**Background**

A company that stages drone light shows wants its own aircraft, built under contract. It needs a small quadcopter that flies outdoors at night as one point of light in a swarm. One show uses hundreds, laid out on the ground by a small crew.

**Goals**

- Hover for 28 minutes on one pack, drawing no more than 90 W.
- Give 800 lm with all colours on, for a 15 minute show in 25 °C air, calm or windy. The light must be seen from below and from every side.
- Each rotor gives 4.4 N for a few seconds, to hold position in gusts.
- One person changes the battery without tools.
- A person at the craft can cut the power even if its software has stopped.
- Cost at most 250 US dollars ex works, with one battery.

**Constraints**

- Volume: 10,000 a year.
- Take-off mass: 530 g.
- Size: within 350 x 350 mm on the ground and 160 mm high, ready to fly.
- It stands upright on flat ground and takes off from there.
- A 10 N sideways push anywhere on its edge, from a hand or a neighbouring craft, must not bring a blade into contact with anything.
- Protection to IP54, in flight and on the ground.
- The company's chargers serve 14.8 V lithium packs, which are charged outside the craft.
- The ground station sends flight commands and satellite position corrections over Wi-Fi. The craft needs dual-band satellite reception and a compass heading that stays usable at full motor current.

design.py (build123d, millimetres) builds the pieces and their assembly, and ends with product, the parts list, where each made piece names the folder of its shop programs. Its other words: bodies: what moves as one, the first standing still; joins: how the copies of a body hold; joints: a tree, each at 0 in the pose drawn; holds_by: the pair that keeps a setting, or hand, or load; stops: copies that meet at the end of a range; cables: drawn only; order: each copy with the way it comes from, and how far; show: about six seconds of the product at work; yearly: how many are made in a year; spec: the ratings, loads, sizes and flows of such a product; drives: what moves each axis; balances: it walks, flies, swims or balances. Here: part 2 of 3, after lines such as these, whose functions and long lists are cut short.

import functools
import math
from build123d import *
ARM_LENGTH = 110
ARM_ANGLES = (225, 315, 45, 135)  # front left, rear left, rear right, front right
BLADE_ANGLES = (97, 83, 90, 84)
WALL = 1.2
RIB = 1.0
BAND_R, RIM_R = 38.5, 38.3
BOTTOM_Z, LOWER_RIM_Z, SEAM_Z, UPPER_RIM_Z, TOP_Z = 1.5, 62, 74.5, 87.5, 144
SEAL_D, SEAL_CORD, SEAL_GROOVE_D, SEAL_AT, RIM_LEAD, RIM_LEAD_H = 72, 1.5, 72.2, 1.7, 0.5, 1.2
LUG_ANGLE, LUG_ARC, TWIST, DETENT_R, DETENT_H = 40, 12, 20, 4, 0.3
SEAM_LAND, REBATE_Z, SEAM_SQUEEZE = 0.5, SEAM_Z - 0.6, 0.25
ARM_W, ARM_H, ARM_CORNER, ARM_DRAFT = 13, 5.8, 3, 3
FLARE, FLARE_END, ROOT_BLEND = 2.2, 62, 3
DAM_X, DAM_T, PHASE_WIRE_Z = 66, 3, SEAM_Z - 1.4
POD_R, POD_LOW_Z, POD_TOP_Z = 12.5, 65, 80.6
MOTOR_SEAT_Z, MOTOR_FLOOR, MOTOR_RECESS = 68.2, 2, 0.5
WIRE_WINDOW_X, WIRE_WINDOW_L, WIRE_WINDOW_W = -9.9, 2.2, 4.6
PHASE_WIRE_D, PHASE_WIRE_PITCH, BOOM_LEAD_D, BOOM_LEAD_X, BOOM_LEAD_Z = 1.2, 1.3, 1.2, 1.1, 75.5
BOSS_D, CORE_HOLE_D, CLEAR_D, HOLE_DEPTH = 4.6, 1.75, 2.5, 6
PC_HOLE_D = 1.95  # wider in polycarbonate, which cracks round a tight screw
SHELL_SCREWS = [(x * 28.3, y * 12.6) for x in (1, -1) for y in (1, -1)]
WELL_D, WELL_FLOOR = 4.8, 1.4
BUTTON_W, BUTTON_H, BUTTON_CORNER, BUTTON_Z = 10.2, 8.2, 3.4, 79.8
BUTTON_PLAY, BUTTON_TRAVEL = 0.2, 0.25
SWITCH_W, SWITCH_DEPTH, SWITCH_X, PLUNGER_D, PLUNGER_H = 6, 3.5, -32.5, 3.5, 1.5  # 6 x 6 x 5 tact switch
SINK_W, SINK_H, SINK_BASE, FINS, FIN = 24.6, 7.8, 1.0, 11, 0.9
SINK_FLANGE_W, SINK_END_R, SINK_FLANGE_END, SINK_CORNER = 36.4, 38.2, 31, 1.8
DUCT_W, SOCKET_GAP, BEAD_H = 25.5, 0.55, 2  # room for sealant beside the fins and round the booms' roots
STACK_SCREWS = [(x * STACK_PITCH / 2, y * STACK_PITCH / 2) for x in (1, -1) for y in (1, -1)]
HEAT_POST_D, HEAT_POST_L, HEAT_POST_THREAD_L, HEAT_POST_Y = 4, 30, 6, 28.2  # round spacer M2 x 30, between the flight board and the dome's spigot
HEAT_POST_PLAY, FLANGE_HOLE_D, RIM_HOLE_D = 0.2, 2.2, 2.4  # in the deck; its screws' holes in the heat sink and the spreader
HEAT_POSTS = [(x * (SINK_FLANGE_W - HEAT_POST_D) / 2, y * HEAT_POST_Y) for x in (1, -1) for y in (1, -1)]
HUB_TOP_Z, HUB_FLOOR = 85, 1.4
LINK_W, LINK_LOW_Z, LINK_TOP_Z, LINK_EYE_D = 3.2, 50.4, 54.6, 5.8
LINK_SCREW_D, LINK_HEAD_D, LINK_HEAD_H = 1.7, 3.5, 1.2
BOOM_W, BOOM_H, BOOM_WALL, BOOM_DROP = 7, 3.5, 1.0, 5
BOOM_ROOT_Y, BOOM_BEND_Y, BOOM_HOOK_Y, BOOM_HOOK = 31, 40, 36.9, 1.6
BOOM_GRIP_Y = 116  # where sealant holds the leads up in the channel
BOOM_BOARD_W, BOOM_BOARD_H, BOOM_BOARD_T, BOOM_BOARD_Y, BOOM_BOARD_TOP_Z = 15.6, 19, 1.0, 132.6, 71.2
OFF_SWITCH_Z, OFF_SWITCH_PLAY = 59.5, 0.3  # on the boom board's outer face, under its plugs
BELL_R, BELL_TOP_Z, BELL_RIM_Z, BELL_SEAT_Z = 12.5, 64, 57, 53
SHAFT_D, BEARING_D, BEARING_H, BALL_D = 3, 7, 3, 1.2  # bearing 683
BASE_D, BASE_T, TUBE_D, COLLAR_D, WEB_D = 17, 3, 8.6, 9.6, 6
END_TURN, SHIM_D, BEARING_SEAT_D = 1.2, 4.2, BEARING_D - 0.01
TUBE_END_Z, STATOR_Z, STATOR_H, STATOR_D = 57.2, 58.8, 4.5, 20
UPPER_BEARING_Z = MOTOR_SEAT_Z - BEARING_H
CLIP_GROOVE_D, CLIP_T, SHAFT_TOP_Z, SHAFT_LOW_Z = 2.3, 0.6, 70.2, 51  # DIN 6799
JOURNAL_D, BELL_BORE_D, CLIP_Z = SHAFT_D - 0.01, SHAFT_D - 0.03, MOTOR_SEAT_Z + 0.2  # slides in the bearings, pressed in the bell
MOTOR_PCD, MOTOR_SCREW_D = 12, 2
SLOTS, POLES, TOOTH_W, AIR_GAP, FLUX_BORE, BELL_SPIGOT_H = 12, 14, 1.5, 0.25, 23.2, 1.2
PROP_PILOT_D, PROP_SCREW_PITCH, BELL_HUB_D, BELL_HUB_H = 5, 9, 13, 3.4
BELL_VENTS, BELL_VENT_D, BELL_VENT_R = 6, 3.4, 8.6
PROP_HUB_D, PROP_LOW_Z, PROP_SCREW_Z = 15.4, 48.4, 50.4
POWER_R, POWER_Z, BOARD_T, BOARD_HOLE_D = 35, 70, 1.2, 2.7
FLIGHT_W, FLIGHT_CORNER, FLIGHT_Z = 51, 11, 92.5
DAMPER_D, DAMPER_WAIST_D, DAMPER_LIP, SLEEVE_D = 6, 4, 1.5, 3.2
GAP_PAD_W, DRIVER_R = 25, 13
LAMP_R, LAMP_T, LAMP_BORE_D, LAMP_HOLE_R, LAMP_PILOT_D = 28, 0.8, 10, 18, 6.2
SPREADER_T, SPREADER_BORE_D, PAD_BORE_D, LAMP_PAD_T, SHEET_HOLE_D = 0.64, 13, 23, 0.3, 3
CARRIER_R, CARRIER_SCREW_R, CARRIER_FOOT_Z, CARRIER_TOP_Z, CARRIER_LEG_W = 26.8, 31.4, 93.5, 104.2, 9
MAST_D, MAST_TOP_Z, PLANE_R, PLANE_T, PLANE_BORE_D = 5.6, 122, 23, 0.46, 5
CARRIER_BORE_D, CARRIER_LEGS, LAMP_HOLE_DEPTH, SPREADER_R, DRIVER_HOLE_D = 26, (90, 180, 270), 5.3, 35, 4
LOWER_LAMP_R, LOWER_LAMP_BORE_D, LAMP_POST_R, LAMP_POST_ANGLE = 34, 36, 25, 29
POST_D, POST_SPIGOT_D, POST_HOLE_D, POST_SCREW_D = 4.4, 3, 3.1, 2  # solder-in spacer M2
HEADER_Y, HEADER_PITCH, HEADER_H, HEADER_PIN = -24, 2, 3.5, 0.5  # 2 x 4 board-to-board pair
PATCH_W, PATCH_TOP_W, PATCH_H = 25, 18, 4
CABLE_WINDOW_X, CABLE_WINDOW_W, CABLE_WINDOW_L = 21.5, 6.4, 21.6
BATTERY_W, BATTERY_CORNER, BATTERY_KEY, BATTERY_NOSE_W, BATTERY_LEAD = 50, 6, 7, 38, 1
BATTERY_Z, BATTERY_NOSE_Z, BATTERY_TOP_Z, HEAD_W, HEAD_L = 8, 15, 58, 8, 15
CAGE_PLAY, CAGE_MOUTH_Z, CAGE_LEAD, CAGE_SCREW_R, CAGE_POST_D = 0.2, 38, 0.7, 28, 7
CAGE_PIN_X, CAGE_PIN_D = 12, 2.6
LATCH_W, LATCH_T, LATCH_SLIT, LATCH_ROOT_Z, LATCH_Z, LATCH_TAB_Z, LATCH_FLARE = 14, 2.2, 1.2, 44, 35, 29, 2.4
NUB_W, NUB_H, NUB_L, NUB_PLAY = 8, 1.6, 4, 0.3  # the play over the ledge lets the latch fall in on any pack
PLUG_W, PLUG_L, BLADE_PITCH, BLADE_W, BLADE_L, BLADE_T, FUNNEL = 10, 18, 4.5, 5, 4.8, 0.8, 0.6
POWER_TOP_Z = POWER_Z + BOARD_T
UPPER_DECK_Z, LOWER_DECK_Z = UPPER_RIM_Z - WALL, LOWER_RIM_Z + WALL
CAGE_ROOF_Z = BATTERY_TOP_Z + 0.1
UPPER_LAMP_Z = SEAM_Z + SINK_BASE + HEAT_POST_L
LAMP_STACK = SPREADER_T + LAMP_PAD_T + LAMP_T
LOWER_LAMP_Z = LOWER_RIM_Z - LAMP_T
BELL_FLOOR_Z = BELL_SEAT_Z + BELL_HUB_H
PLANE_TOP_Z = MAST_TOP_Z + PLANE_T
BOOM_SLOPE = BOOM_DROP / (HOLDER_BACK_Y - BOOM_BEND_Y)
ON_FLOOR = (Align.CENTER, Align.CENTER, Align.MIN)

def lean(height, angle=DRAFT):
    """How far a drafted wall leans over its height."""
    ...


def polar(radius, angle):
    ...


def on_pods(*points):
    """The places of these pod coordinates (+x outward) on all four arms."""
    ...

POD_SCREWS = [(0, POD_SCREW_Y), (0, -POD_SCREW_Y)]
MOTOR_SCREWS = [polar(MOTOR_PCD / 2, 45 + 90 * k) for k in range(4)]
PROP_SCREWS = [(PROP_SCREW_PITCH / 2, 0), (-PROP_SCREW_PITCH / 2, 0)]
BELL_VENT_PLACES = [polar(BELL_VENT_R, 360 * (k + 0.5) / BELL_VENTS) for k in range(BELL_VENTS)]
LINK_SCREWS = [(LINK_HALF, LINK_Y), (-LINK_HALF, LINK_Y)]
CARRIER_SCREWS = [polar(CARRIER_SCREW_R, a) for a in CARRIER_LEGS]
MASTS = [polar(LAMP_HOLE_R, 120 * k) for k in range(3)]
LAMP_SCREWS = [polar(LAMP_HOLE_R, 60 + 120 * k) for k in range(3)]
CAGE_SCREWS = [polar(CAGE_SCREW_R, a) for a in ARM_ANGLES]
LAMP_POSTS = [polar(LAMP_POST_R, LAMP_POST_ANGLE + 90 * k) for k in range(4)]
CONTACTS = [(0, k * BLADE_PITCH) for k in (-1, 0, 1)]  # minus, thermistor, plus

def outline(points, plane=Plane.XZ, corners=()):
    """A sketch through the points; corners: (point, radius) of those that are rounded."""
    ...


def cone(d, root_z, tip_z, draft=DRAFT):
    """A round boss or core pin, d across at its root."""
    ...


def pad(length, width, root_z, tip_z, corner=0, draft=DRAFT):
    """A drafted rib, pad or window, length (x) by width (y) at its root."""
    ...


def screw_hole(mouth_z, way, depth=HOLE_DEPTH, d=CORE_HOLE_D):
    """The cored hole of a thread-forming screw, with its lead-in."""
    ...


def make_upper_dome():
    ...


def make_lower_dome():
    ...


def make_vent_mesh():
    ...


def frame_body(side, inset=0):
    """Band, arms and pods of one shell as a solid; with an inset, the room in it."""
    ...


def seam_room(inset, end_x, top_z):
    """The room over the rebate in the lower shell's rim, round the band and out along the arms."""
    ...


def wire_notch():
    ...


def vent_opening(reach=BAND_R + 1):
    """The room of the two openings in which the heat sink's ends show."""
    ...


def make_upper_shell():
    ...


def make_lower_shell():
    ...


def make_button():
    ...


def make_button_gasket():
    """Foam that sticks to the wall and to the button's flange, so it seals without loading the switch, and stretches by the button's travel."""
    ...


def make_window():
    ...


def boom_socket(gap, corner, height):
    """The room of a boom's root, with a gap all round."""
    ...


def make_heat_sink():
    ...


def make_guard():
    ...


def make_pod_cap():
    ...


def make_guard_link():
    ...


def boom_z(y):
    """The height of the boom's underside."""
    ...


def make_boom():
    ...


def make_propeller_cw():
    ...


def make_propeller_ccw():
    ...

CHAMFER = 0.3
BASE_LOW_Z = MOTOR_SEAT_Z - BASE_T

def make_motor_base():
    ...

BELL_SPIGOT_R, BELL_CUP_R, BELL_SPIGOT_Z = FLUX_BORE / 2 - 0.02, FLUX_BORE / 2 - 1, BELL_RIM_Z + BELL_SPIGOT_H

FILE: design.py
BELL_FACE = [(PROP_PILOT_D / 2 - CHAMFER, SHAFT_LOW_Z), (PROP_PILOT_D / 2, SHAFT_LOW_Z + CHAMFER), (PROP_PILOT_D / 2, BELL_SEAT_Z), (BELL_HUB_D / 2, BELL_SEAT_Z),
             (BELL_HUB_D / 2, BELL_SEAT_Z + 1.2), (BELL_R - 0.7, BELL_RIM_Z - 1.3), (BELL_R, BELL_RIM_Z - 0.6)]


def make_motor_bell():
    cup = [(BELL_R, BELL_RIM_Z), (BELL_SPIGOT_R, BELL_RIM_Z), (BELL_SPIGOT_R, BELL_SPIGOT_Z - 0.2), (BELL_SPIGOT_R - 0.2, BELL_SPIGOT_Z),
           (BELL_CUP_R, BELL_SPIGOT_Z), (BELL_CUP_R, BELL_FLOOR_Z)]
    bore_r = BELL_BORE_D / 2
    with BuildPart() as part:
        revolve(outline([*BELL_FACE, *cup, (bore_r + 0.2, BELL_FLOOR_Z), (bore_r, BELL_FLOOR_Z - 0.2), (bore_r, SHAFT_LOW_Z)]), Axis.Z)
        with Locations(*[(x, y, BELL_FLOOR_Z) for x, y in PROP_SCREWS]):
            Hole(MOTOR_SCREW_D / 2, BELL_HUB_H)
        with Locations(*[(x, y, BELL_FLOOR_Z) for x, y in BELL_VENT_PLACES]):
            Hole(BELL_VENT_D / 2, BELL_HUB_H)
    return part.part


GROOVE_W = CLIP_T + 0.1


def make_motor_shaft():
    with BuildPart() as part:
        with Locations((0, 0, SHAFT_LOW_Z)):
            Cylinder(JOURNAL_D / 2, SHAFT_TOP_Z - SHAFT_LOW_Z, align=ON_FLOOR)
        chamfer(part.edges().filter_by(GeomType.CIRCLE), 0.2)
        with BuildSketch(Plane.XY.offset(CLIP_Z - 0.05)):
            Circle(SHAFT_D)
            Circle(CLIP_GROOVE_D / 2, mode=Mode.SUBTRACT)
        extrude(amount=GROOVE_W, mode=Mode.SUBTRACT)
    return part.part


def make_stator():
    with BuildPart() as part:
        with BuildSketch(Plane.XY.offset(STATOR_Z)):
            Circle(STATOR_D / 2)
            Circle(STATOR_D / 2 - 0.9, mode=Mode.SUBTRACT)
            with PolarLocations(STATOR_D / 2, SLOTS, 180 / SLOTS):
                Rectangle(3, 1.1, mode=Mode.SUBTRACT)
            with PolarLocations(STATOR_D / 2 - 2.8, SLOTS):
                Rectangle(4.6, TOOTH_W)
            Circle(COLLAR_D / 2 + 0.7)
            Circle(TUBE_D / 2 + 0.02, mode=Mode.SUBTRACT)
        extrude(amount=STATOR_H)
    return part.part


LEAD_Z = STATOR_Z + STATOR_H + END_TURN + 0.4


def make_winding():
    inner, outer, top_z = COLLAR_D / 2 + 0.9, STATOR_D / 2 - 1.2, STATOR_Z + STATOR_H + END_TURN
    with BuildPart() as coil:
        for x, width in ((inner, 2.7), (outer, 4.2)):
            with BuildSketch(Plane.YZ.offset(x)):
                with Locations((0, STATOR_Z + STATOR_H / 2)):
                    RectangleRounded(width, STATOR_H + 2 * END_TURN, 1.1)
        loft()
        with Locations((0, 0, STATOR_Z)):
            Box(STATOR_D, TOOTH_W, STATOR_H, align=ON_FLOOR, mode=Mode.SUBTRACT)
    with BuildPart() as part:
        with PolarLocations(0, SLOTS):
            add(coil.part)
        # Links between the coils, and the joint with the three phase wires
        with BuildSketch(Plane.XY.offset(top_z - 0.5)):
            Circle(outer - 0.4)
            Circle(outer - 1.2, mode=Mode.SUBTRACT)
        extrude(amount=0.6)
        with Locations((WIRE_WINDOW_X + 0.6, 0, top_z - 0.3)):
            Box(2.6, 4, LEAD_Z - top_z + 0.3, align=ON_FLOOR)
    return part.part


def make_magnet_ring():
    with BuildPart() as part:
        with BuildSketch(Plane.XY.offset(BELL_SPIGOT_Z + 0.2)):
            with PolarLocations(STATOR_D / 2 + AIR_GAP, POLES):
                Rectangle(1.6, 3.8, align=(Align.MIN, Align.CENTER))
        extrude(amount=BELL_TOP_Z - BELL_SPIGOT_Z - 0.4)
        revolve(outline([(FLUX_BORE / 2, BELL_RIM_Z), (BELL_R - 0.15, BELL_RIM_Z), (BELL_R, BELL_RIM_Z + 0.15), (BELL_R, BELL_TOP_Z), (FLUX_BORE / 2, BELL_TOP_Z)]), Axis.Z)
    return part.part


def ring(bore, outside, height):
    with BuildPart() as part:
        with BuildSketch():
            Circle(outside / 2)
            Circle(bore / 2, mode=Mode.SUBTRACT)
        extrude(amount=height)
    return part.part


def ball_track(play=0):
    return Solid.make_torus((SHAFT_D + BEARING_D) / 4, BALL_D / 2 + play, Plane.XY.offset(BEARING_H / 2))


def make_bearing_inner_ring():
    with BuildPart() as part:
        add(ring(SHAFT_D, 4.3, BEARING_H))
        add(ball_track(0.03), mode=Mode.SUBTRACT)
    return part.part


def make_bearing_outer_ring():  # its shields and its row of balls are drawn in one with it
    with BuildPart() as part:
        add([ring(4.5, BEARING_D, BEARING_H), ball_track()])
        chamfer(part.edges().filter_by(GeomType.CIRCLE).group_by(SortBy.RADIUS)[-1], 0.25)
    return part.part


def make_shim():
    return ring(SHAFT_D + 0.05, SHIM_D, TUBE_END_Z - BELL_FLOOR_Z)


def make_clip_shim():
    """Keeps the clip off the bearing's outer ring; it is picked from 0.1 to 0.3 to set the end play."""
    return ring(SHAFT_D + 0.05, SHIM_D, CLIP_Z - MOTOR_SEAT_Z)


def make_clip():
    with BuildPart() as part:
        add(ring(CLIP_GROOVE_D, 6, CLIP_T))
        extrude(outline([(0, -0.97), (1, -0.97), (3, -2), (3, 2), (1, 0.97), (0, 0.97)], Plane.XY), amount=CLIP_T, dir=(0, 0, 1), mode=Mode.SUBTRACT)
    return part.part


# ---------------------------------------------------------------- inside the capsule

def make_antenna_carrier():
    under_z, foot_r = CARRIER_TOP_Z - WALL, CARRIER_SCREW_R + 2.8
    leg = [(CARRIER_R - 2, under_z), (CARRIER_R + 0.05, under_z), (CARRIER_R + 0.8, CARRIER_FOOT_Z), (foot_r, CARRIER_FOOT_Z), (foot_r - 0.1, CARRIER_FOOT_Z + WALL),
           (CARRIER_R + 0.7 + WALL, CARRIER_FOOT_Z + WALL), (CARRIER_R + WALL, CARRIER_TOP_Z), (CARRIER_R - 2, CARRIER_TOP_Z)]
    with BuildPart() as legs:
        revolve(outline(leg, corners=[(leg[1], 0.3), (leg[5], 0.4), (leg[6], 1.2)]), Axis.Z)
        with Locations((CARRIER_SCREW_R, 0)):
            add(pad(20, CARRIER_LEG_W, CARRIER_FOOT_Z, CARRIER_TOP_Z, draft=3), mode=Mode.INTERSECT)
    with BuildPart() as part:
        add(cone(2 * CARRIER_R - 0.6, under_z, CARRIER_TOP_Z))
        with Locations(*[Rot(0, 0, a) for a in CARRIER_LEGS]):
            add(legs.part)
        with Locations(*CARRIER_SCREWS):
            add(cone(CLEAR_D, CARRIER_FOOT_Z + WALL, CARRIER_FOOT_Z), mode=Mode.SUBTRACT)
        add(cone(CARRIER_BORE_D, CARRIER_TOP_Z, under_z), mode=Mode.SUBTRACT)
        # Bosses for the lamp, and masts for the antenna's ground plane
        with Locations(*LAMP_SCREWS):
            add([cone(BOSS_D, CARRIER_TOP_Z, UPPER_LAMP_Z), cone(BOSS_D, under_z, UPPER_LAMP_Z - 6)])
            add(screw_hole(UPPER_LAMP_Z, -1, LAMP_HOLE_DEPTH, PC_HOLE_D), mode=Mode.SUBTRACT)
        with Locations(*MASTS):
            add(cone(MAST_D, CARRIER_TOP_Z, MAST_TOP_Z))
            add([screw_hole(MAST_TOP_Z, -1, 6.6, PC_HOLE_D), cone(MAST_D - 2.2, under_z, MAST_TOP_Z - 7.8)], mode=Mode.SUBTRACT)
    return part.part


def battery_section(z, grow=0, width=BATTERY_W):
    """Across the battery, or round it; one corner is cut off as a key."""
    with BuildSketch(Plane.XY.offset(z)) as section:
        Rectangle(width + 2 * grow, width + 2 * grow)
        key, *corners = section.vertices().sort_by_distance((-width, width, 0))
        fillet(corners, BATTERY_CORNER + grow)
        chamfer(section.vertices().sort_by_distance(key)[0], BATTERY_KEY + grow * (2 - math.sqrt(2)))
    return section.sketch


def cage_gap(z):
    """From the battery to the inside of the drafted cage."""
    return CAGE_PLAY + lean(CAGE_ROOF_Z - z, 0.6)


def cage_body(wall, top_z):
    with BuildPart() as part:
        loft([battery_section(z, cage_gap(z) + wall) for z in (CAGE_MOUTH_Z, top_z)], ruled=True)
    return part.part


def latch_line(out):
    """Down the latch's tongue and its flared tab, so far outside its inner face, as (x, z) points."""
    return [(BATTERY_W / 2 + cage_gap(z) + out + flare, z) for z, flare in ((CAGE_ROOF_Z + WALL, 0), (LATCH_Z - 2, 0), (LATCH_TAB_Z, LATCH_FLARE))]


def latch_window():
    with BuildPart() as part:
        with BuildSketch(Plane.YZ.offset(BATTERY_W / 2)):
            with Locations((0, LATCH_Z)):
                Rectangle(NUB_W + 0.8, NUB_L + 0.6, align=(Align.CENTER, Align.MIN))
        extrude(amount=2 * LATCH_T, taper=-0.6)
    return part.part


def make_battery_cage():
    top_z, mouth_gap = CAGE_ROOF_Z + WALL, cage_gap(CAGE_MOUTH_Z)
    with BuildPart() as part:
        add(cage_body(WALL, top_z))
        add(cage_body(0, CAGE_ROOF_Z), mode=Mode.SUBTRACT)
        # Flared mouth, and the window for the battery's head
        loft([battery_section(CAGE_MOUTH_Z, mouth_gap + CAGE_LEAD), battery_section(CAGE_MOUTH_Z + 3 * CAGE_LEAD, mouth_gap - 0.1)], ruled=True, mode=Mode.SUBTRACT)
        add(pad(HEAD_W + 1, HEAD_L + 1, CAGE_ROOF_Z, top_z, corner=1), mode=Mode.SUBTRACT)
        # Latch: a thick tongue of the wall, with a window for the battery's nub and a tab that a finger lifts
        with Locations((BATTERY_W / 2, 0)):
            add(pad(4 * LATCH_T, LATCH_W + 2 * LATCH_SLIT + 0.4, CAGE_MOUTH_Z, LATCH_ROOT_Z, draft=0.6), mode=Mode.SUBTRACT)
        extrude(outline(latch_line(0) + latch_line(LATCH_T)[::-1]), amount=LATCH_W / 2, both=True)
        add(latch_window(), mode=Mode.SUBTRACT)
        # A pin that lets it fit one way only, and posts that are screwed under the lower shell from inside
        add(Pos(CAGE_PIN_X, 0) * cone(CAGE_PIN_D, top_z, LOWER_DECK_Z))
        with Locations(*CAGE_SCREWS):
            add(cone(CAGE_POST_D, top_z, LOWER_RIM_Z))
            add([cone(WELL_D, CAGE_ROOF_Z, LOWER_RIM_Z - WALL), cone(CLEAR_D, LOWER_RIM_Z - WALL, LOWER_RIM_Z)], mode=Mode.SUBTRACT)
    return part.part


def lamp_disc(thickness, screw_d, bore_d, radius=LAMP_R):
    with BuildPart() as part:
        with BuildSketch():
            Circle(radius)
            Circle(bore_d / 2, mode=Mode.SUBTRACT)
            with Locations(*MASTS):
                Circle(LAMP_PILOT_D / 2, mode=Mode.SUBTRACT)
            with Locations(*LAMP_SCREWS):
                Circle(screw_d / 2, mode=Mode.SUBTRACT)
        extrude(amount=thickness)
    return part.part


def make_heat_spreader():
    with BuildPart() as part:
        add(lamp_disc(SPREADER_T, CLEAR_D, SPREADER_BORE_D, SPREADER_R))
        # A driver reaches the shell screws through these
        with Locations(*[(x, y, SPREADER_T) for x, y in SHELL_SCREWS]):
            Hole(DRIVER_HOLE_D / 2)
        # Its rim is screwed down on the heat posts
        with Locations(*[(x, y, SPREADER_T) for x, y in HEAT_POSTS]):
            Hole(RIM_HOLE_D / 2)
    return part.part


def make_heat_post():
    """Leads the upper lamp's heat from the spreader down into the heat sink's flange; both its ends are bedded in thermal paste."""
    with BuildPart() as part:
        Cylinder(HEAT_POST_D / 2, HEAT_POST_L, align=ON_FLOOR)
        chamfer(part.edges().filter_by(GeomType.CIRCLE), 0.2)
        with Locations((0, 0, 0), (0, 0, HEAT_POST_L - HEAT_POST_THREAD_L)):
            Cylinder(POST_SCREW_D / 2, HEAT_POST_THREAD_L, align=ON_FLOOR, mode=Mode.SUBTRACT)
    return part.part


def make_lamp_pad():
    return lamp_disc(LAMP_PAD_T, SHEET_HOLE_D, PAD_BORE_D)


def make_lamp_board():
    return lamp_disc(LAMP_T, BOARD_HOLE_D, LAMP_BORE_D)


def make_lower_lamp_board():
    """A ring that shines down between the battery and the dome's wall; it is notched for the cage's posts."""
    with BuildPart() as part:
        with BuildSketch():
            Circle(LOWER_LAMP_R)
            Circle(LOWER_LAMP_BORE_D / 2, mode=Mode.SUBTRACT)
            with PolarLocations(CAGE_SCREW_R + 5, 4, 45):
                SlotCenterToCenter(10, CAGE_POST_D + 0.6, mode=Mode.SUBTRACT)
            with Locations(*LAMP_POSTS):
                Circle(POST_SCREW_D / 2 + 0.1, mode=Mode.SUBTRACT)
        extrude(amount=LAMP_T)
    return part.part


def make_lamp_post():
    """Holds the lower lamp and leads its heat into the power board's planes."""
    with BuildPart() as part:
        Cylinder(POST_D / 2, POWER_Z - LOWER_RIM_Z, align=ON_FLOOR)
        Cylinder(POST_SPIGOT_D / 2, POWER_TOP_Z - LOWER_RIM_Z - 0.1, align=ON_FLOOR)
        Cylinder(POST_SCREW_D / 2, POWER_TOP_Z - LOWER_RIM_Z, align=ON_FLOOR, mode=Mode.SUBTRACT)
    return part.part


def header_pins(root_z, length):
    with BuildPart() as part:
        with Locations((0, 0, root_z)), GridLocations(HEADER_PITCH, HEADER_PITCH, 4, 2):
            Box(HEADER_PIN, HEADER_PIN, length, align=ON_FLOOR)
    return part.part

def make_lamp_header():
    with BuildPart() as part:
        Box(4 * HEADER_PITCH, 2 * HEADER_PITCH, HEADER_H, align=ON_FLOOR)
        add(header_pins(HEADER_H, 3))
    return part.part


def make_lamp_socket():
    with BuildPart() as part:
        Box(4 * HEADER_PITCH + 0.4, 2 * HEADER_PITCH + 0.2, POWER_Z - LOWER_RIM_Z - HEADER_H, align=ON_FLOOR)
        add(header_pins(0, 3.5), mode=Mode.SUBTRACT)
    return part.part


def make_ground_plane():
    with BuildPart() as part:
        with BuildSketch():
            Circle(PLANE_R)
            Circle(PLANE_BORE_D / 2, mode=Mode.SUBTRACT)
            with Locations(*MASTS):
                Circle(CLEAR_D / 2, mode=Mode.SUBTRACT)
        extrude(amount=PLANE_T)
    return part.part


def make_power_board():
    with BuildPart() as part:
        with BuildSketch():
            Circle(POWER_R)
            with Locations(*SHELL_SCREWS):
                Circle(BOARD_HOLE_D / 2, mode=Mode.SUBTRACT)
            with Locations(*LAMP_POSTS):
                Circle(POST_HOLE_D / 2, mode=Mode.SUBTRACT)
        extrude(amount=BOARD_T)
    return part.part


def make_flight_board():
    with BuildPart() as part:
        with BuildSketch():
            RectangleRounded(FLIGHT_W, FLIGHT_W, FLIGHT_CORNER)
            with Locations(*STACK_SCREWS):
                Circle(DAMPER_WAIST_D / 2, mode=Mode.SUBTRACT)
        extrude(amount=BOARD_T)
    return part.part


def make_boom_board():
    with BuildPart() as part:
        with BuildSketch():
            RectangleRounded(BOOM_BOARD_W, BOOM_BOARD_H, 1)
        extrude(amount=BOOM_BOARD_T)
    return part.part


def make_damper():
    with BuildPart() as part:
        add(ring(SLEEVE_D, DAMPER_D, BOARD_T + 2 * DAMPER_LIP))
        chamfer(part.edges().filter_by(GeomType.CIRCLE).group_by(SortBy.RADIUS)[-1], 0.5)
        with Locations((0, 0, DAMPER_LIP)):
            add(ring(DAMPER_WAIST_D, DAMPER_D + 1, BOARD_T), mode=Mode.SUBTRACT)
    return part.part


def make_damper_sleeve():
    """Carries the screw's clamping force past the damper."""
    return ring(CLEAR_D - 0.2, SLEEVE_D, BOARD_T + 2 * DAMPER_LIP)


def make_gap_pad():
    with BuildPart() as part:
        Box(GAP_PAD_W, GAP_PAD_W, SEAM_Z - POWER_TOP_Z, align=ON_FLOOR)
    return part.part


def make_dome_seal():
    with BuildPart() as part:
        Torus((SEAL_D + SEAL_CORD) / 2, SEAL_CORD / 2)
    return part.part


def make_seam_seal():
    """Foam that cures in the lower shell's rebate and across the arms' dams, at its free height; the upper shell only presses on it."""
    top_z = SEAM_Z + SEAM_SQUEEZE
    with BuildPart() as part:
        add(seam_room(SEAM_LAND, DAM_X + RIB / 2, top_z))
        add(seam_room(WALL, DAM_X - RIB / 2, top_z), mode=Mode.SUBTRACT)
    return part.part


def make_arm_sealant():
    """Fills the dam's notch round the phase wires; rain that gets into the pod drains out by the wires' window."""
    with BuildPart() as part:
        add(wire_notch())
        Box(DAM_T, ARM_W, REBATE_Z, align=ON_FLOOR, mode=Mode.INTERSECT)
        with BuildSketch(Plane.YZ):
            with Locations(*[(k * PHASE_WIRE_PITCH, PHASE_WIRE_Z) for k in (-1, 0, 1)]):
                Circle(PHASE_WIRE_D / 2)
        extrude(amount=DAM_T, both=True, mode=Mode.SUBTRACT)
    return part.part


def make_boom_sealant():
    """Sealant round the boom's leads: it closes the channel at the band, and takes their pull off the plugs at the far end."""
    with BuildPart() as part:
        with BuildSketch(Plane.XZ.offset(-BOOM_HOOK_Y)):
            with Locations((0, SEAM_Z)):
                Rectangle(BOOM_W - 2 * BOOM_WALL, BOOM_H - BOOM_WALL, align=(Align.CENTER, Align.MIN))
            with Locations((BOOM_LEAD_X, BOOM_LEAD_Z), (-BOOM_LEAD_X, BOOM_LEAD_Z)):
                Circle(BOOM_LEAD_D / 2, mode=Mode.SUBTRACT)
        extrude(amount=BOOM_HOOK_Y - BOOM_BEND_Y)
    return part.part


def make_socket_sealant():
    """Beds a boom's root in the heat sink's base."""
    with BuildPart() as part:
        add(boom_socket(SOCKET_GAP, SINK_CORNER, SINK_BASE))
        add(boom_socket(0, SINK_CORNER + 0.2, SINK_BASE), mode=Mode.SUBTRACT)
        Cylinder(SINK_END_R, UPPER_RIM_Z, align=ON_FLOOR, mode=Mode.INTERSECT)
    return part.part


def make_sink_sealant():
    """A bead between the outer fin and the duct's wall, from one opening in the band to the other."""
    wall_x, top_z = DUCT_W / 2 + lean(UPPER_DECK_Z - SEAM_Z, 0.6), SEAM_Z + SINK_BASE + BEAD_H
    with BuildPart() as part:
        extrude(outline([(SINK_W / 2, SEAM_Z), (wall_x, SEAM_Z), (wall_x, top_z), (SINK_W / 2, top_z)]), amount=BAND_R, both=True)
        Cylinder(SINK_END_R, UPPER_RIM_Z, align=ON_FLOOR, mode=Mode.INTERSECT)
        with BuildPart(mode=Mode.SUBTRACT):
            add(frame_body(1))
            add([frame_body(1, WALL), vent_opening()], mode=Mode.SUBTRACT)
        add(make_heat_sink(), mode=Mode.SUBTRACT)
    return part.part


def make_patch_antenna():
    with BuildPart() as part:
        for level, width in enumerate((PATCH_W, PATCH_TOP_W)):
            with BuildSketch(Plane.XY.offset(level * PATCH_H)):
                RectangleRounded(width, width, 2)
            extrude(amount=PATCH_H)
    return part.part


def make_battery():  # a pack maker builds it to this outline, its cells and contacts are left out
    head_z, face_x = LOWER_DECK_Z - 0.1, BATTERY_W / 2
    with BuildPart() as part:
        loft([battery_section(BATTERY_Z, width=BATTERY_NOSE_W), battery_section(BATTERY_NOSE_Z),
              battery_section(BATTERY_TOP_Z - BATTERY_LEAD), battery_section(BATTERY_TOP_Z, -BATTERY_LEAD)], ruled=True)
        # Head, with a funnelled slot for each blade
        add(pad(HEAD_W, HEAD_L, BATTERY_TOP_Z, head_z, corner=1, draft=3))
        with Locations(*CONTACTS):
            add([pad(BLADE_W + 0.6, BLADE_T, head_z, BATTERY_TOP_Z, draft=0),
                 pad(BLADE_W + 0.6 + 2 * FUNNEL, BLADE_T + 2 * FUNNEL, head_z, head_z - FUNNEL / math.tan(math.radians(30)), draft=30)], mode=Mode.SUBTRACT)
        # Ramped nub for the latch
        low_z = LATCH_Z + NUB_PLAY
        extrude(outline([(face_x, low_z), (face_x + NUB_H, low_z), (face_x + NUB_H, low_z + 0.8), (face_x, low_z + NUB_L)]), amount=NUB_W / 2, both=True)
    return part.part


def make_battery_connector():  # its solder pins are left out
    tip_z = LOWER_DECK_Z - BLADE_L
    with BuildPart() as part:
        with Locations((0, 0, LOWER_DECK_Z)):
            Box(PLUG_W, PLUG_L, POWER_Z - LOWER_DECK_Z, align=ON_FLOOR)
        with Locations(*CONTACTS):
            add([pad(BLADE_W, BLADE_T, LOWER_DECK_Z, tip_z + 1, draft=0), pad(BLADE_W, BLADE_T, tip_z + 1, tip_z, draft=14)])
    return part.part


def make_switch_body():
    with BuildPart() as part:
        Box(SWITCH_W, SWITCH_W, SWITCH_DEPTH, align=(Align.CENTER, Align.CENTER, Align.MAX))
        Hole(PLUNGER_D / 2 + 0.05, 1 + BUTTON_TRAVEL)
    return part.part


def make_switch_plunger():
    with BuildPart() as part:
        with Locations((0, 0, -1)):
            Cylinder(PLUNGER_D / 2, PLUNGER_H + 1, align=ON_FLOOR)
    return part.part


def make_off_switch():  # its plunger is drawn in one with it, its pins are left out
    with BuildPart() as part:
        Box(SWITCH_W, SWITCH_W, SWITCH_DEPTH, align=ON_FLOOR)
        Cylinder(PLUNGER_D / 2, SWITCH_DEPTH + PLUNGER_H, align=ON_FLOOR)
    return part.part


def pan_screw(d, length, head_d, head_h, tip_d, tip_l):
    """A pan-head screw with a cross recess."""
    with BuildPart() as part:
        revolve(outline([(0, -length), (tip_d / 2, -length), (d / 2, tip_l - length), (d / 2, 0), (head_d / 2, 0),
                         (head_d / 2, head_h * 0.55), (head_d / 3, head_h), (0, head_h)]), Axis.Z)
        with Locations((0, 0, head_h)):
            for turn in (0, 90):
                Box(d, d / 4, head_h, rotation=(0, 0, turn), mode=Mode.SUBTRACT)
    return part.part


def make_tapping_screw(d, length):
    return pan_screw(d, length, 1.9 * d, 0.83 * d, 0.2 * d, 0.8 * d)


def make_machine_screw():
    return pan_screw(MOTOR_SCREW_D, 5, 4, 1.6, 1.5, 0.25)


def make_propeller_screw():
    with BuildPart() as part:
        revolve(outline([(0, -6), (0.75, -6), (1, -5.75), (1, 0), (1.9, 0), (1.9, 1.8), (1.75, 2), (0, 2)]), Axis.Z)
        with BuildSketch(Plane.XY.offset(2)):
            RegularPolygon(0.75, 6, major_radius=False)
        extrude(amount=-1.1, mode=Mode.SUBTRACT)
    return part.part


def from_above(points, z):
    return [Pos(x, y, z) for x, y in points]


def from_below(points, z):
    return [Pos(x, y, z) * Rot(180, 0, 0) for x, y in points]


if __name__ == "__main__":
    pods = on_pods((0, 0))
    rotors = [Pos(*polar(ARM_LENGTH, a)) * Rot(0, 0, b) for a, b in zip(ARM_ANGLES, BLADE_ANGLES)]
    sides, ends = [Rot(0, 0, 0), Rot(0, 0, 180)], [Rot(0, 0, 90), Rot(0, 0, 270)]
    bearing_seats = [Pos(0, 0, TUBE_END_Z), Pos(0, 0, UPPER_BEARING_Z)]
    switch_place = Pos(SWITCH_X, 0, BUTTON_Z) * Rot(0, -90, 0)
    lead_grip = Pos(0, BOOM_GRIP_Y, boom_z(BOOM_GRIP_Y)) * Rot(-math.degrees(math.atan(BOOM_SLOPE)), 0, 0) * Pos(0, -BOOM_BEND_Y, -SEAM_Z)
    guard, cap, link, boom, boom_board, off_switch = make_guard(), make_pod_cap(), make_guard_link(), make_boom(), make_boom_board(), make_off_switch()
    base, stator, winding, bell, magnets, shaft = make_motor_base(), make_stator(), make_winding(), make_motor_bell(), make_magnet_ring(), make_motor_shaft()
    inner, outer, shim, clip = make_bearing_inner_ring(), make_bearing_outer_ring(), make_shim(), make_clip()
    cw, ccw, post, socket_sealant, sink_sealant = make_propeller_cw(), make_propeller_ccw(), make_lamp_post(), make_socket_sealant(), make_sink_sealant()
    damper, seal, mesh, machine_screw, propeller_screw = make_damper(), make_dome_seal(), make_vent_mesh(), make_machine_screw(), make_propeller_screw()
    arm_sealant, boom_sealant, clip_shim, sleeve, heat_post = make_arm_sealant(), make_boom_sealant(), make_clip_shim(), make_damper_sleeve(), make_heat_post()
    short_screw, frame_screw, damper_screw, link_screw = (make_tapping_screw(*size) for size in ((2.2, 6.5), (2.2, 8), (2.2, 9.5), (LINK_SCREW_D, 6)))
    assembly = Compound(children=[
        Location() * make_lower_shell(),  # Lower shell-1
        Location() * make_upper_shell(),  # Upper shell-1
        Pos(0, 0, UPPER_RIM_Z) * make_upper_dome(),  # Upper dome-1
        Pos(0, 0, LOWER_RIM_Z) * Rot(180, 0, 0) * make_lower_dome(),  # Lower dome-1
        *[Pos(0, 0, z) * seal for z in (UPPER_RIM_Z + SEAL_AT, LOWER_RIM_Z - SEAL_AT)],  # Dome seal
        *[Pos(0, 0, UPPER_RIM_Z) * p * mesh for p in sides],  # Vent mesh
        Location() * make_button(),  # Button-1
        Location() * make_button_gasket(),  # Button gasket-1
        Location() * make_window(),  # Window-1
        switch_place * make_switch_body(),  # Switch body-1
        switch_place * make_switch_plunger(),  # Switch plunger-1
        Location() * make_heat_sink(),  # Heat sink-1
        *[p * guard for p in pods],  # Guard
        *[p * cap for p in pods],  # Pod cap
        *[p * link for p in ends],  # Guard link
        *[p * boom for p in sides],  # Boom
        *[p * Pos(0, BOOM_BOARD_Y + BOOM_BOARD_T / 2, BOOM_BOARD_TOP_Z - BOOM_BOARD_H / 2) * Rot(90, 0, 0) * boom_board for p in sides],  # Boom board
        *[p * Pos(0, BOOM_BOARD_Y + BOOM_BOARD_T / 2, OFF_SWITCH_Z) * Rot(-90, 0, 0) * off_switch for p in sides],  # Off switch
        *[p * q * boom_sealant for q in (Location(), lead_grip) for p in sides],  # Boom sealant
        *[p * socket_sealant for p in sides],  # Socket sealant
        *[p * sink_sealant for p in sides],  # Sink sealant
        *[p * arm_sealant for p in on_pods((DAM_X - ARM_LENGTH, 0))],  # Arm sealant
        Location() * make_seam_seal(),  # Seam seal-1
        *[p * base for p in pods],  # Motor base
        *[p * stator for p in pods],  # Stator
        *[p * winding for p in pods],  # Winding
        *[p * seat * outer for p in pods for seat in bearing_seats],  # Bearing outer ring
        *[p * seat * inner for p in pods for seat in bearing_seats],  # Bearing inner ring
        *[p * bell for p in rotors],  # Motor bell
        *[p * magnets for p in rotors],  # Magnet ring
        *[p * shaft for p in rotors],  # Motor shaft
        *[p * Pos(0, 0, BELL_FLOOR_Z) * shim for p in rotors],  # Shim
        *[p * Pos(0, 0, MOTOR_SEAT_Z) * clip_shim for p in rotors],  # Clip shim
        *[Pos(*polar(ARM_LENGTH, a), CLIP_Z) * clip for a in ARM_ANGLES],  # Shaft clip
        *[p * cw for p in rotors[::2]],  # CW propeller
        *[p * ccw for p in rotors[1::2]],  # CCW propeller
        Pos(0, 0, POWER_Z) * make_power_board(),  # Power board-1
        Pos(0, 0, POWER_TOP_Z) * make_gap_pad(),  # Gap pad-1
        Pos(0, 0, FLIGHT_Z) * make_flight_board(),  # Flight board-1
        *[p * damper for p in from_above(STACK_SCREWS, FLIGHT_Z - DAMPER_LIP)],  # Damper
        *[p * sleeve for p in from_above(STACK_SCREWS, FLIGHT_Z - DAMPER_LIP)],  # Damper sleeve
        Location() * make_antenna_carrier(),  # Antenna carrier-1
        Pos(0, 0, MAST_TOP_Z) * make_ground_plane(),  # Ground plane-1
        Pos(0, 0, PLANE_TOP_Z) * make_patch_antenna(),  # Patch antenna-1
        *[p * heat_post for p in from_above(HEAT_POSTS, SEAM_Z + SINK_BASE)],  # Heat post
        Pos(0, 0, UPPER_LAMP_Z) * make_heat_spreader(),  # Heat spreader-1
        Pos(0, 0, UPPER_LAMP_Z + SPREADER_T) * make_lamp_pad(),  # Lamp pad-1
        Pos(0, 0, UPPER_LAMP_Z + SPREADER_T + LAMP_PAD_T) * make_lamp_board(),  # Lamp board-1
        Pos(0, 0, LOWER_LAMP_Z) * make_lower_lamp_board(),  # Lower lamp board-1
        *[p * post for p in from_above(LAMP_POSTS, LOWER_RIM_Z)],  # Lamp post
        Pos(0, HEADER_Y, LOWER_RIM_Z) * make_lamp_header(),  # Lamp header-1
        Pos(0, HEADER_Y, LOWER_RIM_Z + HEADER_H) * make_lamp_socket(),  # Lamp socket-1
        Location() * make_battery_cage(),  # Battery cage-1
        Location() * make_battery_connector(),  # Battery connector-1
        Location() * make_battery(),  # Battery-1
        *[p * Pos(0, 0, MOTOR_SEAT_Z + MOTOR_FLOOR) * machine_screw for p in on_pods(*MOTOR_SCREWS)],  # Motor screw
        *[p * q * propeller_screw for p in rotors for q in from_below(PROP_SCREWS, PROP_SCREW_Z)],  # Propeller screw
        *[p * frame_screw for p in from_above(SHELL_SCREWS, POWER_TOP_Z + WELL_FLOOR)],  # Shell screw
        *[p * Pos(0, 0, POD_TOP_Z + HUB_FLOOR) * frame_screw for p in on_pods(*POD_SCREWS)],  # Pod screw
        *[p * q * link_screw for p in sides + ends for q in from_below(LINK_SCREWS, LINK_LOW_Z + LINK_HEAD_H)],  # Link screw
        *[p * short_screw for p in from_below(STACK_SCREWS, SEAM_Z)],  # Sink screw
        *[p * damper_screw for p in from_above(STACK_SCREWS, FLIGHT_Z + BOARD_T + DAMPER_LIP)],  # Damper screw
        *[p * short_screw for p in from_above(CARRIER_SCREWS, CARRIER_FOOT_Z + WALL)],  # Carrier screw
        *[p * short_screw for p in from_above(LAMP_SCREWS, UPPER_LAMP_Z + LAMP_STACK)],  # Lamp screw
        *[p * short_screw for p in from_above(MASTS, PLANE_TOP_Z)],  # Antenna screw
        *[p * short_screw for p in from_below(CAGE_SCREWS, LOWER_RIM_Z - WALL)],  # Cage screw
        *[p * machine_screw for p in from_below(LAMP_POSTS, LOWER_LAMP_Z)],  # Post screw
        *[p * machine_screw for p in from_below(HEAT_POSTS, SEAM_Z)],  # Flange screw
        *[p * machine_screw for p in from_above(HEAT_POSTS, UPPER_LAMP_Z + SPREADER_T)],  # Spreader screw
    ])


# ---------------------------------------------------------------- the product

UP, DOWN = [0, 0, 1], [0, 0, -1]
PHASE_PAD_R, PHASE_PAD_PITCH = 32, 2.7
SWITCH_PAD = (-32.4, 6)
EDGE_PLUG_X, COMPASS_PLUG_Y, RADIO_PLUG, GNSS_PLUG = 22.2, 10.2, (-21.8, 3.4), (-6.7, 2.2)  # all on top of the flight board
LAMP_PLUG_X, LAMP_PLUG_Y = 1.5, -9.5  # on the flight board, and on the upper lamp
BOOM_PLUG, BOOM_COAX = (-2.5, 3.9), (4, 3.2)  # on the boom board
UPRIGHT_PLUG_H = 6.3  # JST SH top-entry socket with its plug
FLIGHT_TOP_Z = FLIGHT_Z + BOARD_T


def cable(d, finish, *stations):
    return {"d": d, "finish": finish, "through": [["frame", list(point), list(way)] for point, way in stations]}


def cores(count, first=-1):
    """The wires of a flat, untwisted JST SH lead, 1 mm apart: (offset, colour). The red one is pin 1, on the same side at both sockets."""
    return [(first * ((count - 1) / 2 - k), f"{('red', 'black', 'white')[min(k, 2)]} plastic") for k in range(count)]


STACK_CORES, LAMP_CORES = cores(15), cores(7, first=1)


def phase_wire(angle, k):
    """From the winding, up through the pod's floor and along the arm to its hole in the power board."""
    place = lambda x, y, z: (Rot(0, 0, angle) * Pos(x, y, z)).position
    inward, x, y = (*polar(-1, angle), 0), ARM_LENGTH + WIRE_WINDOW_X, PHASE_WIRE_PITCH * k
    return cable(PHASE_WIRE_D, "black silicone", (place(x, y, LEAD_Z), UP), (place(x, y, PHASE_WIRE_Z - 4), UP), (place(x - 4, y, PHASE_WIRE_Z), inward),
                 (place(FLARE_END - 6, y, PHASE_WIRE_Z), inward), (place(PHASE_PAD_R + 4, PHASE_PAD_PITCH * k, POWER_TOP_Z + 4), inward),
                 (place(PHASE_PAD_R, PHASE_PAD_PITCH * k, POWER_TOP_Z), DOWN))


def switch_wire(side):
    """With a loop behind the switch, so that the upper shell can stand aside while it is soldered."""
    y, low_z, top_z, rise_x, fall_x = side * 2, BUTTON_Z - SWITCH_W / 2, UPPER_DECK_Z - 4, SWITCH_X + 6.6, SWITCH_X + 13.4
    return cable(0.7, "white plastic", ((SWITCH_X + 1.7, y, low_z), DOWN), ((rise_x - 2.4, y, low_z - 2.4), (1, 0, 0)), ((rise_x, y, low_z), UP), ((rise_x, y, top_z), UP),
                 (((rise_x + fall_x) / 2, y, top_z + 3), (1, 0, 0)), ((fall_x, y, top_z), DOWN), ((fall_x, y, low_z - 1), DOWN), ((fall_x - 3, y, low_z - 4), (-1, 0, 0)),
                 ((SWITCH_PAD[0] + 2.6, side * SWITCH_PAD[1], POWER_TOP_Z + 2.6), (-1, 0, 0)), ((SWITCH_PAD[0], side * SWITCH_PAD[1], POWER_TOP_Z), DOWN))


def round_the_edge(way, y, radius, plug):
    """From a window in the deck, round the flight board's edge into a socket on top of it."""
    low_z, edge_x = UPPER_RIM_Z + 1.2, way * (FLIGHT_W / 2 + 2.5)
    return [((edge_x, y, low_z), (way, 0, 0)), ((edge_x + way * radius, y, low_z + radius), UP), ((edge_x, y, low_z + 2 * radius), (-way, 0, 0)),
            ((*plug, FLIGHT_TOP_Z + 0.7), (-way, 0, -0.45))]


def stack_wire(y, colour):
    """Between the main boards, with a loop that lets the flight board float and the shells part."""
    x, low_z, top_z = CABLE_WINDOW_X, SEAM_Z + 2, SEAM_Z + 8
    return cable(0.7, colour, ((x, y, POWER_TOP_Z), UP), ((x, y, low_z - 3), UP), ((x + 3, y, low_z), (1, 0, 0)), ((x + 9, y, low_z), (1, 0, 0)), ((x + 12, y, low_z + 3), UP),
                 ((x + 9, y, top_z), (-1, 0, 0)), ((x + 3, y, top_z), (-1, 0, 0)), ((x, y, top_z + 3), UP), ((x + 3.2, y, UPPER_RIM_Z + 1.2), (1, 0, 0)),
                 *round_the_edge(1, y, 3.4, (EDGE_PLUG_X, y)))


def boom_lead(side, d, finish, plug, lane, socket, upright=False):
    """From the boom board along the channel, under the heat sink and up through the front window. It leaves an upright plug square to the board."""
    x, back = side * math.copysign(BOOM_LEAD_X, plug[0]), (0, -side, 0)
    face_y, plug_z = BOOM_BOARD_Y - BOOM_BOARD_T / 2 - d / 2, BOOM_BOARD_TOP_Z - BOOM_BOARD_H / 2 + plug[1]
    outer, bend_y = x > 0, face_y - min(boom_z(face_y) + 2 - plug_z, 8)
    turn_y, turn_x, z = BOOM_ROOT_Y - 5.4 - 1.6 * outer, -CABLE_WINDOW_X + 0.8 * (1 if outer else -1), SEAM_Z - 1.6
    channel = lambda y: ((x, side * y, boom_z(y) + BOOM_LEAD_Z - SEAM_Z), (0, -side, BOOM_SLOPE))
    if upright:
        start = [((side * plug[0], side * y, plug_z), back) for y in (face_y, face_y + d / 2 - UPRIGHT_PLUG_H)]
    else:
        start = [((side * plug[0], side * face_y, plug_z), (x - side * plug[0], 0, 4)), channel(bend_y)]
    return cable(d, finish, *start, channel(BOOM_GRIP_Y), channel(BOOM_GRIP_Y - BOOM_BEND_Y + BOOM_HOOK_Y),
                 *[((x, side * y, BOOM_LEAD_Z), back) for y in (BOOM_BEND_Y, BOOM_HOOK_Y)], ((x, side * (BOOM_ROOT_Y - 1.2), z), back), ((x - BOOM_ROOT_Y + 1.2 + turn_y, side * turn_y, z), (-1, 0, 0)),
                 ((turn_x + 9, side * turn_y, z), (-1, 0, 0)), ((turn_x, side * (turn_y - 9), z), back), ((turn_x, side * lane, z + 6), UP),
                 ((turn_x, side * lane, UPPER_RIM_Z - 2.8), UP), ((turn_x - 4, side * lane, UPPER_RIM_Z + 1.2), (-1, 0, 0)),
                 *round_the_edge(-1, side * lane, 3.8, (socket[0], side * socket[1])))


def gnss_lead():
    """A jumper that is plugged into the flight board before the carrier goes on; a loop lets the antenna be plugged on above its masts."""
    z, x, y = MAST_TOP_Z - 6, -2, 2.4
    return cable(1.1, "black plastic", ((0, 0, PLANE_TOP_Z), DOWN), ((0, 0, z + 4), DOWN), ((4, 0, z), (1, 0, 0)), ((11, 7, z), (0, 1, 0)), ((4, 14, z), (-1, 0, 0)), ((x, 8, z), (0, -1, 0)),
                 ((x, y, z - 5.6), DOWN), ((x, y, FLIGHT_TOP_Z + 5.3), DOWN), ((*GNSS_PLUG, FLIGHT_TOP_Z + 0.6), (-1, 0, 0)))


# Rails: pack 14.8 V (16.8 full), 3 Ah, 6 A in hover and 28 A peak: blade connector on the power board, 30 A fuse, shunt and main switch. The third blade is the pack's thermistor.
#   12 V 1 A from its converter: lower lamp by its board-to-board pair, upper lamp through the stack lead, the flight board and a seven-way lead; each has a fuse against a short.
#   All colours together give about 800 lm. Each lamp has a thermistor: the processor dims it from 80 C or once the pack passes 50 C, and lands if the pack passes 55 C or the power board 90 C.
#   5 V 0.6 A from its converter: stack lead to the flight board, whose 3.3 V regulator feeds processor, sensors, RTK receiver and radio.
# Motors 1 to 4: a driver each on the power board (8 A peak), three 24 AWG wires in each arm; 2 and 4 are strapped to run backward; back-EMF sensing, no encoder or brake.
#   The stack lead carries their throttles, their fault line, and the I2C bus by which they are set up and report their speed.
# Compasses, off switches and Wi-Fi antennas of the booms: a five-core lead and a coaxial lead under each boom to the flight board; each boom has a bus and a limited feed of its own.
#   Their plugs at the booms are varnished over once they are mated, and so are the off switches' pins.
#   The fifth core and one core of the stack lead join each off switch to the on/off controller, in parallel with the button.
# Patch antenna: coaxial lead to the RTK receiver. Button: two wires to the on/off controller; held for 1.5 s, it opens the main switch without the processor.
lamp_face_z = UPPER_LAMP_Z + LAMP_STACK + 0.5
cables = [
    *[phase_wire(a, k) for a in ARM_ANGLES for k in (-1, 0, 1)],
    *[switch_wire(side) for side in (1, -1)],
    *[stack_wire(y, colour) for y, colour in STACK_CORES],
    *[cable(0.7, colour, ((LAMP_PLUG_X + x, 0, FLIGHT_TOP_Z), UP), ((x, 0, CARRIER_TOP_Z), UP), ((x, 0, lamp_face_z - 1.5), UP), ((x, -3.5, lamp_face_z + 2), (0, -1, 0)),
            ((x, LAMP_PLUG_Y, lamp_face_z), (0, -1, -0.3))) for x, colour in LAMP_CORES],
    gnss_lead(),
    *[boom_lead(s, BOOM_LEAD_D, "grey plastic", BOOM_PLUG, COMPASS_PLUG_Y - 1, (-EDGE_PLUG_X, COMPASS_PLUG_Y), upright=True) for s in (1, -1)],
    *[boom_lead(s, 1.1, "black plastic", BOOM_COAX, CARRIER_LEG_W / 2 + 1, RADIO_PLUG) for s in (1, -1)],
]


def made(name, material, finish, **more):
    return {name: {"folder": name.lower().replace(" ", "_"), "material": material, "finish": finish, **more}}


def copies(name, *numbers):
    return [f"{name}-{n}" for n in numbers]


def put(names, way=None, travel=20):
    return {"put": [names] if isinstance(names, str) else names, **({"from": way, "travel": travel} if way else {})}


def motor_steps(n):
    lower, upper = ([f"Bearing outer ring-{k}", f"Bearing inner ring-{k}"] for k in (2 * n - 1, 2 * n))
    return [{"group": f"rotor {n}", "steps": [put(f"Motor bell-{n}"), put(f"Motor shaft-{n}", UP), put(f"Magnet ring-{n}", UP), put(f"Shim-{n}", UP)]},
            {"group": f"motor {n}", "steps": [put(f"Motor base-{n}"), put([f"Stator-{n}", f"Winding-{n}"], DOWN), put(lower, DOWN), put(upper, UP),
                                              put(f"@rotor {n}", DOWN), put(f"Clip shim-{n}", UP), put(f"Shaft clip-{n}", [-1, 0, 0], 12)]}]


def poured(*names):
    return {"put": list(names), "in_place": "poured"}


def twisted_on(name, way):
    return {**put(name, way, 60), "turn": {"at": [0, 0, 0], "axis": way, "angle": TWIST}}


FOUR, EIGHT = range(1, 5), range(1, 9)
PROPELLERS = ["CW propeller-1", "CCW propeller-1", "CW propeller-2", "CCW propeller-2"]
WHITE, DIFFUSER, SILVER = "#f4f4f8 plastic", "#c2c5d3 plastic", "aluminium"
STATOR = "wound brushless stator 2005, 12 slots, 1700 rpm/V, 14.8 V, 8 A"
SWITCH = "tact switch 6 x 6 x 5, sealed, self-returning, 3.5 N, 24 V 50 mA"
m2 = lambda places, z0, z1: [{"male": False, "d": MOTOR_SCREW_D, "pitch": 0.4, "from": [x, y, z0], "to": [x, y, z1]} for x, y in places]

product = {
    "name": "Light-show quadcopter",
    "yearly": 10000,
    "pieces": {
        **made("Lower shell", "PC-ABS", WHITE), **made("Upper shell", "PC-ABS", WHITE),
        # Light-diffusing, UV-stabilised PP for diffusing PC, whose bayonet lugs would not strip off the core
        **made("Upper dome", "PP", DIFFUSER), **made("Lower dome", "PP", DIFFUSER),
        **made("Button", "PC-ABS", WHITE), **made("Window", "PC", "#0c0c10 plastic"),
        **made("Heat sink", "aluminium 6063-T6", SILVER),
        **made("Guard", "PP-GF30", WHITE), **made("Pod cap", "PA6", WHITE), **made("Guard link", "PA6", WHITE), **made("Boom", "PA6", WHITE),
        **made("CW propeller", "PA6-GF30", WHITE), **made("CCW propeller", "PA6-GF30", WHITE),
        **made("Motor base", "aluminium 6061-T6", "black anodised aluminium", threads=m2(MOTOR_SCREWS, MOTOR_SEAT_Z, BASE_LOW_Z)),
        **made("Motor bell", "aluminium 6061-T6", SILVER, threads=m2(PROP_SCREWS, BELL_SEAT_Z, BELL_FLOOR_Z)),
        **made("Motor shaft", "stainless steel 420", "stainless steel"),
        **made("Antenna carrier", "PC", WHITE), **made("Battery cage", "PC", WHITE),
        **made("Heat spreader", "aluminium 5052-H32", SILVER), **made("Ground plane", "aluminium 5052-H32", SILVER),
        **made("Lamp pad", "silicone", "grey rubber"),
        **made("Power board", "FR4", "#0f4a2c plastic"), **made("Flight board", "FR4", "#0f4a2c plastic"),
        **made("Lamp board", "FR4", "white plastic"), **made("Lower lamp board", "FR4", "white plastic"), **made("Boom board", "FR4", "#0f4a2c plastic"),
        "Stator": {"bought": STATOR, "material": "electrical steel M270-35A", "finish": "steel", "grams": 4.6},
        "Winding": {"bought": STATOR, "material": "copper", "finish": "copper", "grams": 3.2},

        "Magnet ring": {"bought": "outrunner rotor ring 25 x 7, nickel-plated steel with 14 magnets N48SH", "material": "steel", "finish": "#8d93a3 paint", "grams": 6.2},
        "Bearing outer ring": {"bought": "BEARING 683"}, "Bearing inner ring": {"bought": "BEARING 683"},
        "Shim": {"bought": "bearing shim washer 3 x 4.2 x 0.8", "material": "brass", "finish": "brass", "grams": 0.05},
        "Clip shim": {"bought": "bearing shim washer 3 x 4.2 x 0.2", "material": "brass", "finish": "brass", "grams": 0.01},
        "Shaft clip": {"bought": "DIN6799 2.3"},
        "Switch body": {"bought": SWITCH, "finish": "black plastic", "grams": 0.25}, "Switch plunger": {"bought": SWITCH, "finish": "black plastic", "grams": 0.03},
        "Off switch": {"bought": "tact switch 6 x 6 x 5 with through-hole pins, sealed to IP67, self-returning, 1.6 N, 24 V 50 mA", "finish": "black plastic", "grams": 0.3},
        "Dome seal": {"bought": f"ORING {SEAL_D}x{SEAL_CORD}", "material": "silicone", "finish": "grey rubber"},  # greased
        "Button gasket": {"bought": "soft closed-cell foam gasket 0.6 thick, adhesive on both faces", "material": "foam", "finish": "white rubber", "grams": 0.01},
        "Vent mesh": {"bought": "water-repellent polypropylene vent mesh 26 x 4", "material": "PP", "finish": "black plastic", "grams": 0.03},
        **{f"{name} sealant": {"bought": "white polyurethane sealant", "material": "TPU", "finish": "white rubber", "grams": grams}
           for name, grams in (("Arm", 0.04), ("Boom", 0.04), ("Socket", 0.02), ("Sink", 0.1))},
        "Seam seal": {"bought": "closed-cell polyurethane foam gasket, cured in place", "material": "foam", "finish": "white rubber", "grams": 0.1},
        "Damper": {"bought": "flight controller damping grommet M3, 6 x 4.2", "material": "silicone", "finish": "blue rubber", "grams": 0.1},
        "Damper sleeve": {"bought": "spacer tube 2.3 x 3.2 x 4.2", "material": "aluminium 6061-T6", "finish": SILVER, "grams": 0.05},
        "Gap pad": {"bought": "self-adhesive thermal gap pad 25 x 25 x 3.5, 3 W/mK", "material": "silicone", "finish": "blue rubber", "grams": 4.5},
        "Patch antenna": {"bought": "active stacked L1/L2 GNSS patch antenna 25 x 25 x 8 with U.FL socket and jumper", "material": "ceramic", "finish": "#d8c9a8 plastic", "grams": 16},
        "Battery": {"bought": "hard-cased lithium polymer battery pack 4S 14.8 V 3000 mAh, 15 A, 30 A peak, with protection board and thermistor", "finish": "white plastic", "grams": 215},
        "Battery connector": {"bought": "three-pole blade battery connector for boards, gold-plated, 30 A", "finish": "black plastic", "grams": 2.2},
        "Lamp post": {"bought": "tinned brass solder-in spacer M2 x 8", "material": "brass", "finish": "brass", "grams": 0.85, "threads": m2([(0, 0)], 0, POWER_Z - LOWER_RIM_Z)},
        "Heat post": {"bought": "round aluminium spacer M2 x 30, 4 across, bare, tapped at both ends", "material": "aluminium 6061-T6", "finish": SILVER, "grams": 0.95,
                      "threads": m2([(0, 0)], 0, HEAT_POST_THREAD_L) + m2([(0, 0)], HEAT_POST_L, HEAT_POST_L - HEAT_POST_THREAD_L)},
        "Lamp header": {"bought": "surface-mount pin header 2 x 4, 2 mm pitch, 2 A", "finish": "black plastic", "grams": 0.25},
        "Lamp socket": {"bought": "surface-mount socket strip 2 x 4, 2 mm pitch, 2 A", "finish": "black plastic", "grams": 0.3},
        "Motor screw": {"bought": "ISO7045 M2x5"}, "Post screw": {"bought": "ISO7045 M2x5"}, "Propeller screw": {"bought": "ISO4762 M2x6", "finish": "stainless steel"},
        "Flange screw": {"bought": "ISO7045 M2x5"}, "Spreader screw": {"bought": "ISO7045 M2x5"},
        "Shell screw": {"bought": "TAPPING 2.2x8"}, "Pod screw": {"bought": "TAPPING 2.2x8"}, "Damper screw": {"bought": "TAPPING 2.2x9.5"},
        "Link screw": {"bought": "TAPPING 1.7x6", "finish": "stainless steel"},
        **{f"{name} screw": {"bought": "TAPPING 2.2x6.5"} for name in ("Sink", "Carrier", "Lamp", "Antenna", "Cage")},
    },
    "bodies": {
        "frame": ["Lower shell-1"],
        **{f"rotor {n}": [f"Motor bell-{n}", f"Magnet ring-{n}", f"Motor shaft-{n}", f"Shim-{n}", f"Clip shim-{n}", f"Shaft clip-{n}", PROPELLERS[n - 1],
                          *copies("Bearing inner ring", 2 * n - 1, 2 * n), *copies("Propeller screw", 2 * n - 1, 2 * n)] for n in FOUR},
        "button": ["Button-1", "Switch plunger-1"],
    },
    "joins": [
        ["Upper dome-1", "Upper shell-1", "snap"], ["Lower dome-1", "Lower shell-1", "snap"], ["Battery-1", "Battery cage-1", "snap"],
        ["Window-1", "Lower shell-1", "glue"], ["Button gasket-1", "Upper shell-1", "glue"],
        ["Switch body-1", "Upper shell-1", "glue"], ["Gap pad-1", "Heat sink-1", "glue"], ["Patch antenna-1", "Ground plane-1", "glue"],
        *[[f"Vent mesh-{n}", "Upper dome-1", "weld"] for n in (1, 2)], *[[f"Boom board-{n}", f"Boom-{n}", "glue"] for n in (1, 2)],
        *[[f"Off switch-{n}", f"Boom board-{n}", "solder"] for n in (1, 2)],
        # Nothing is bonded to both shells: they part when their screws are out
        ["Seam seal-1", "Lower shell-1", "glue"], *[[f"Arm sealant-{n}", "Lower shell-1", "glue"] for n in FOUR],
        *[[f"{name} sealant-{n}", seat, "glue"] for n in (1, 2)
          for name, seat in (("Socket", f"Boom-{n}"), ("Socket", "Heat sink-1"), ("Sink", "Heat sink-1"), ("Sink", "Upper shell-1"))],
        *[[name, f"Boom-{n}", "glue"] for n in (1, 2) for name in copies("Boom sealant", n, n + 2)],
        *[[name, "Power board-1", "solder"] for name in ("Battery connector-1", "Lamp socket-1", *copies("Lamp post", *FOUR))], ["Lamp header-1", "Lower lamp board-1", "solder"],
        *[[f"Motor screw-{k}", f"Motor base-{(k + 3) // 4}", "glue"] for k in range(1, 17)], *[[f"Propeller screw-{k}", f"Motor bell-{(k + 1) // 2}", "glue"] for k in EIGHT],
        *[[f"Flange screw-{n}", f"Heat post-{n}", "glue"] for n in FOUR],
        *[[f"Pod cap-{n}", "Upper shell-1", "snap"] for n in FOUR],
        *[[f"Stator-{n}", f"Motor base-{n}", "glue"] for n in FOUR], *[[f"Magnet ring-{n}", f"Motor bell-{n}", "glue"] for n in FOUR],
        *[[f"Motor shaft-{n}", f"Motor bell-{n}", "press"] for n in FOUR], *[[f"Shaft clip-{n}", f"Motor shaft-{n}", "snap"] for n in FOUR],
        *[[f"Bearing outer ring-{k}", f"Motor base-{(k + 1) // 2}", "press"] for k in EIGHT],
    ],
    "joints": [
        *[{"name": f"rotor {n}", "type": "hinge", "on": "frame", "moves": f"rotor {n}", "at": [*polar(ARM_LENGTH, a), STATOR_Z + STATOR_H / 2], "axis": UP} for n, a in zip(FOUR, ARM_ANGLES)],
        {"name": "button", "type": "slide", "on": "frame", "moves": "button", "at": [SWITCH_X, 0, BUTTON_Z], "axis": [1, 0, 0], "range": [0, BUTTON_TRAVEL], "holds_by": "hand"},  # the switch's spring returns it
    ],
    "stops": [{"joint": "button", "at": 0, "between": ["Button-1", "Button gasket-1"]}, {"joint": "button", "at": BUTTON_TRAVEL, "between": ["Switch plunger-1", "Switch body-1"]}],
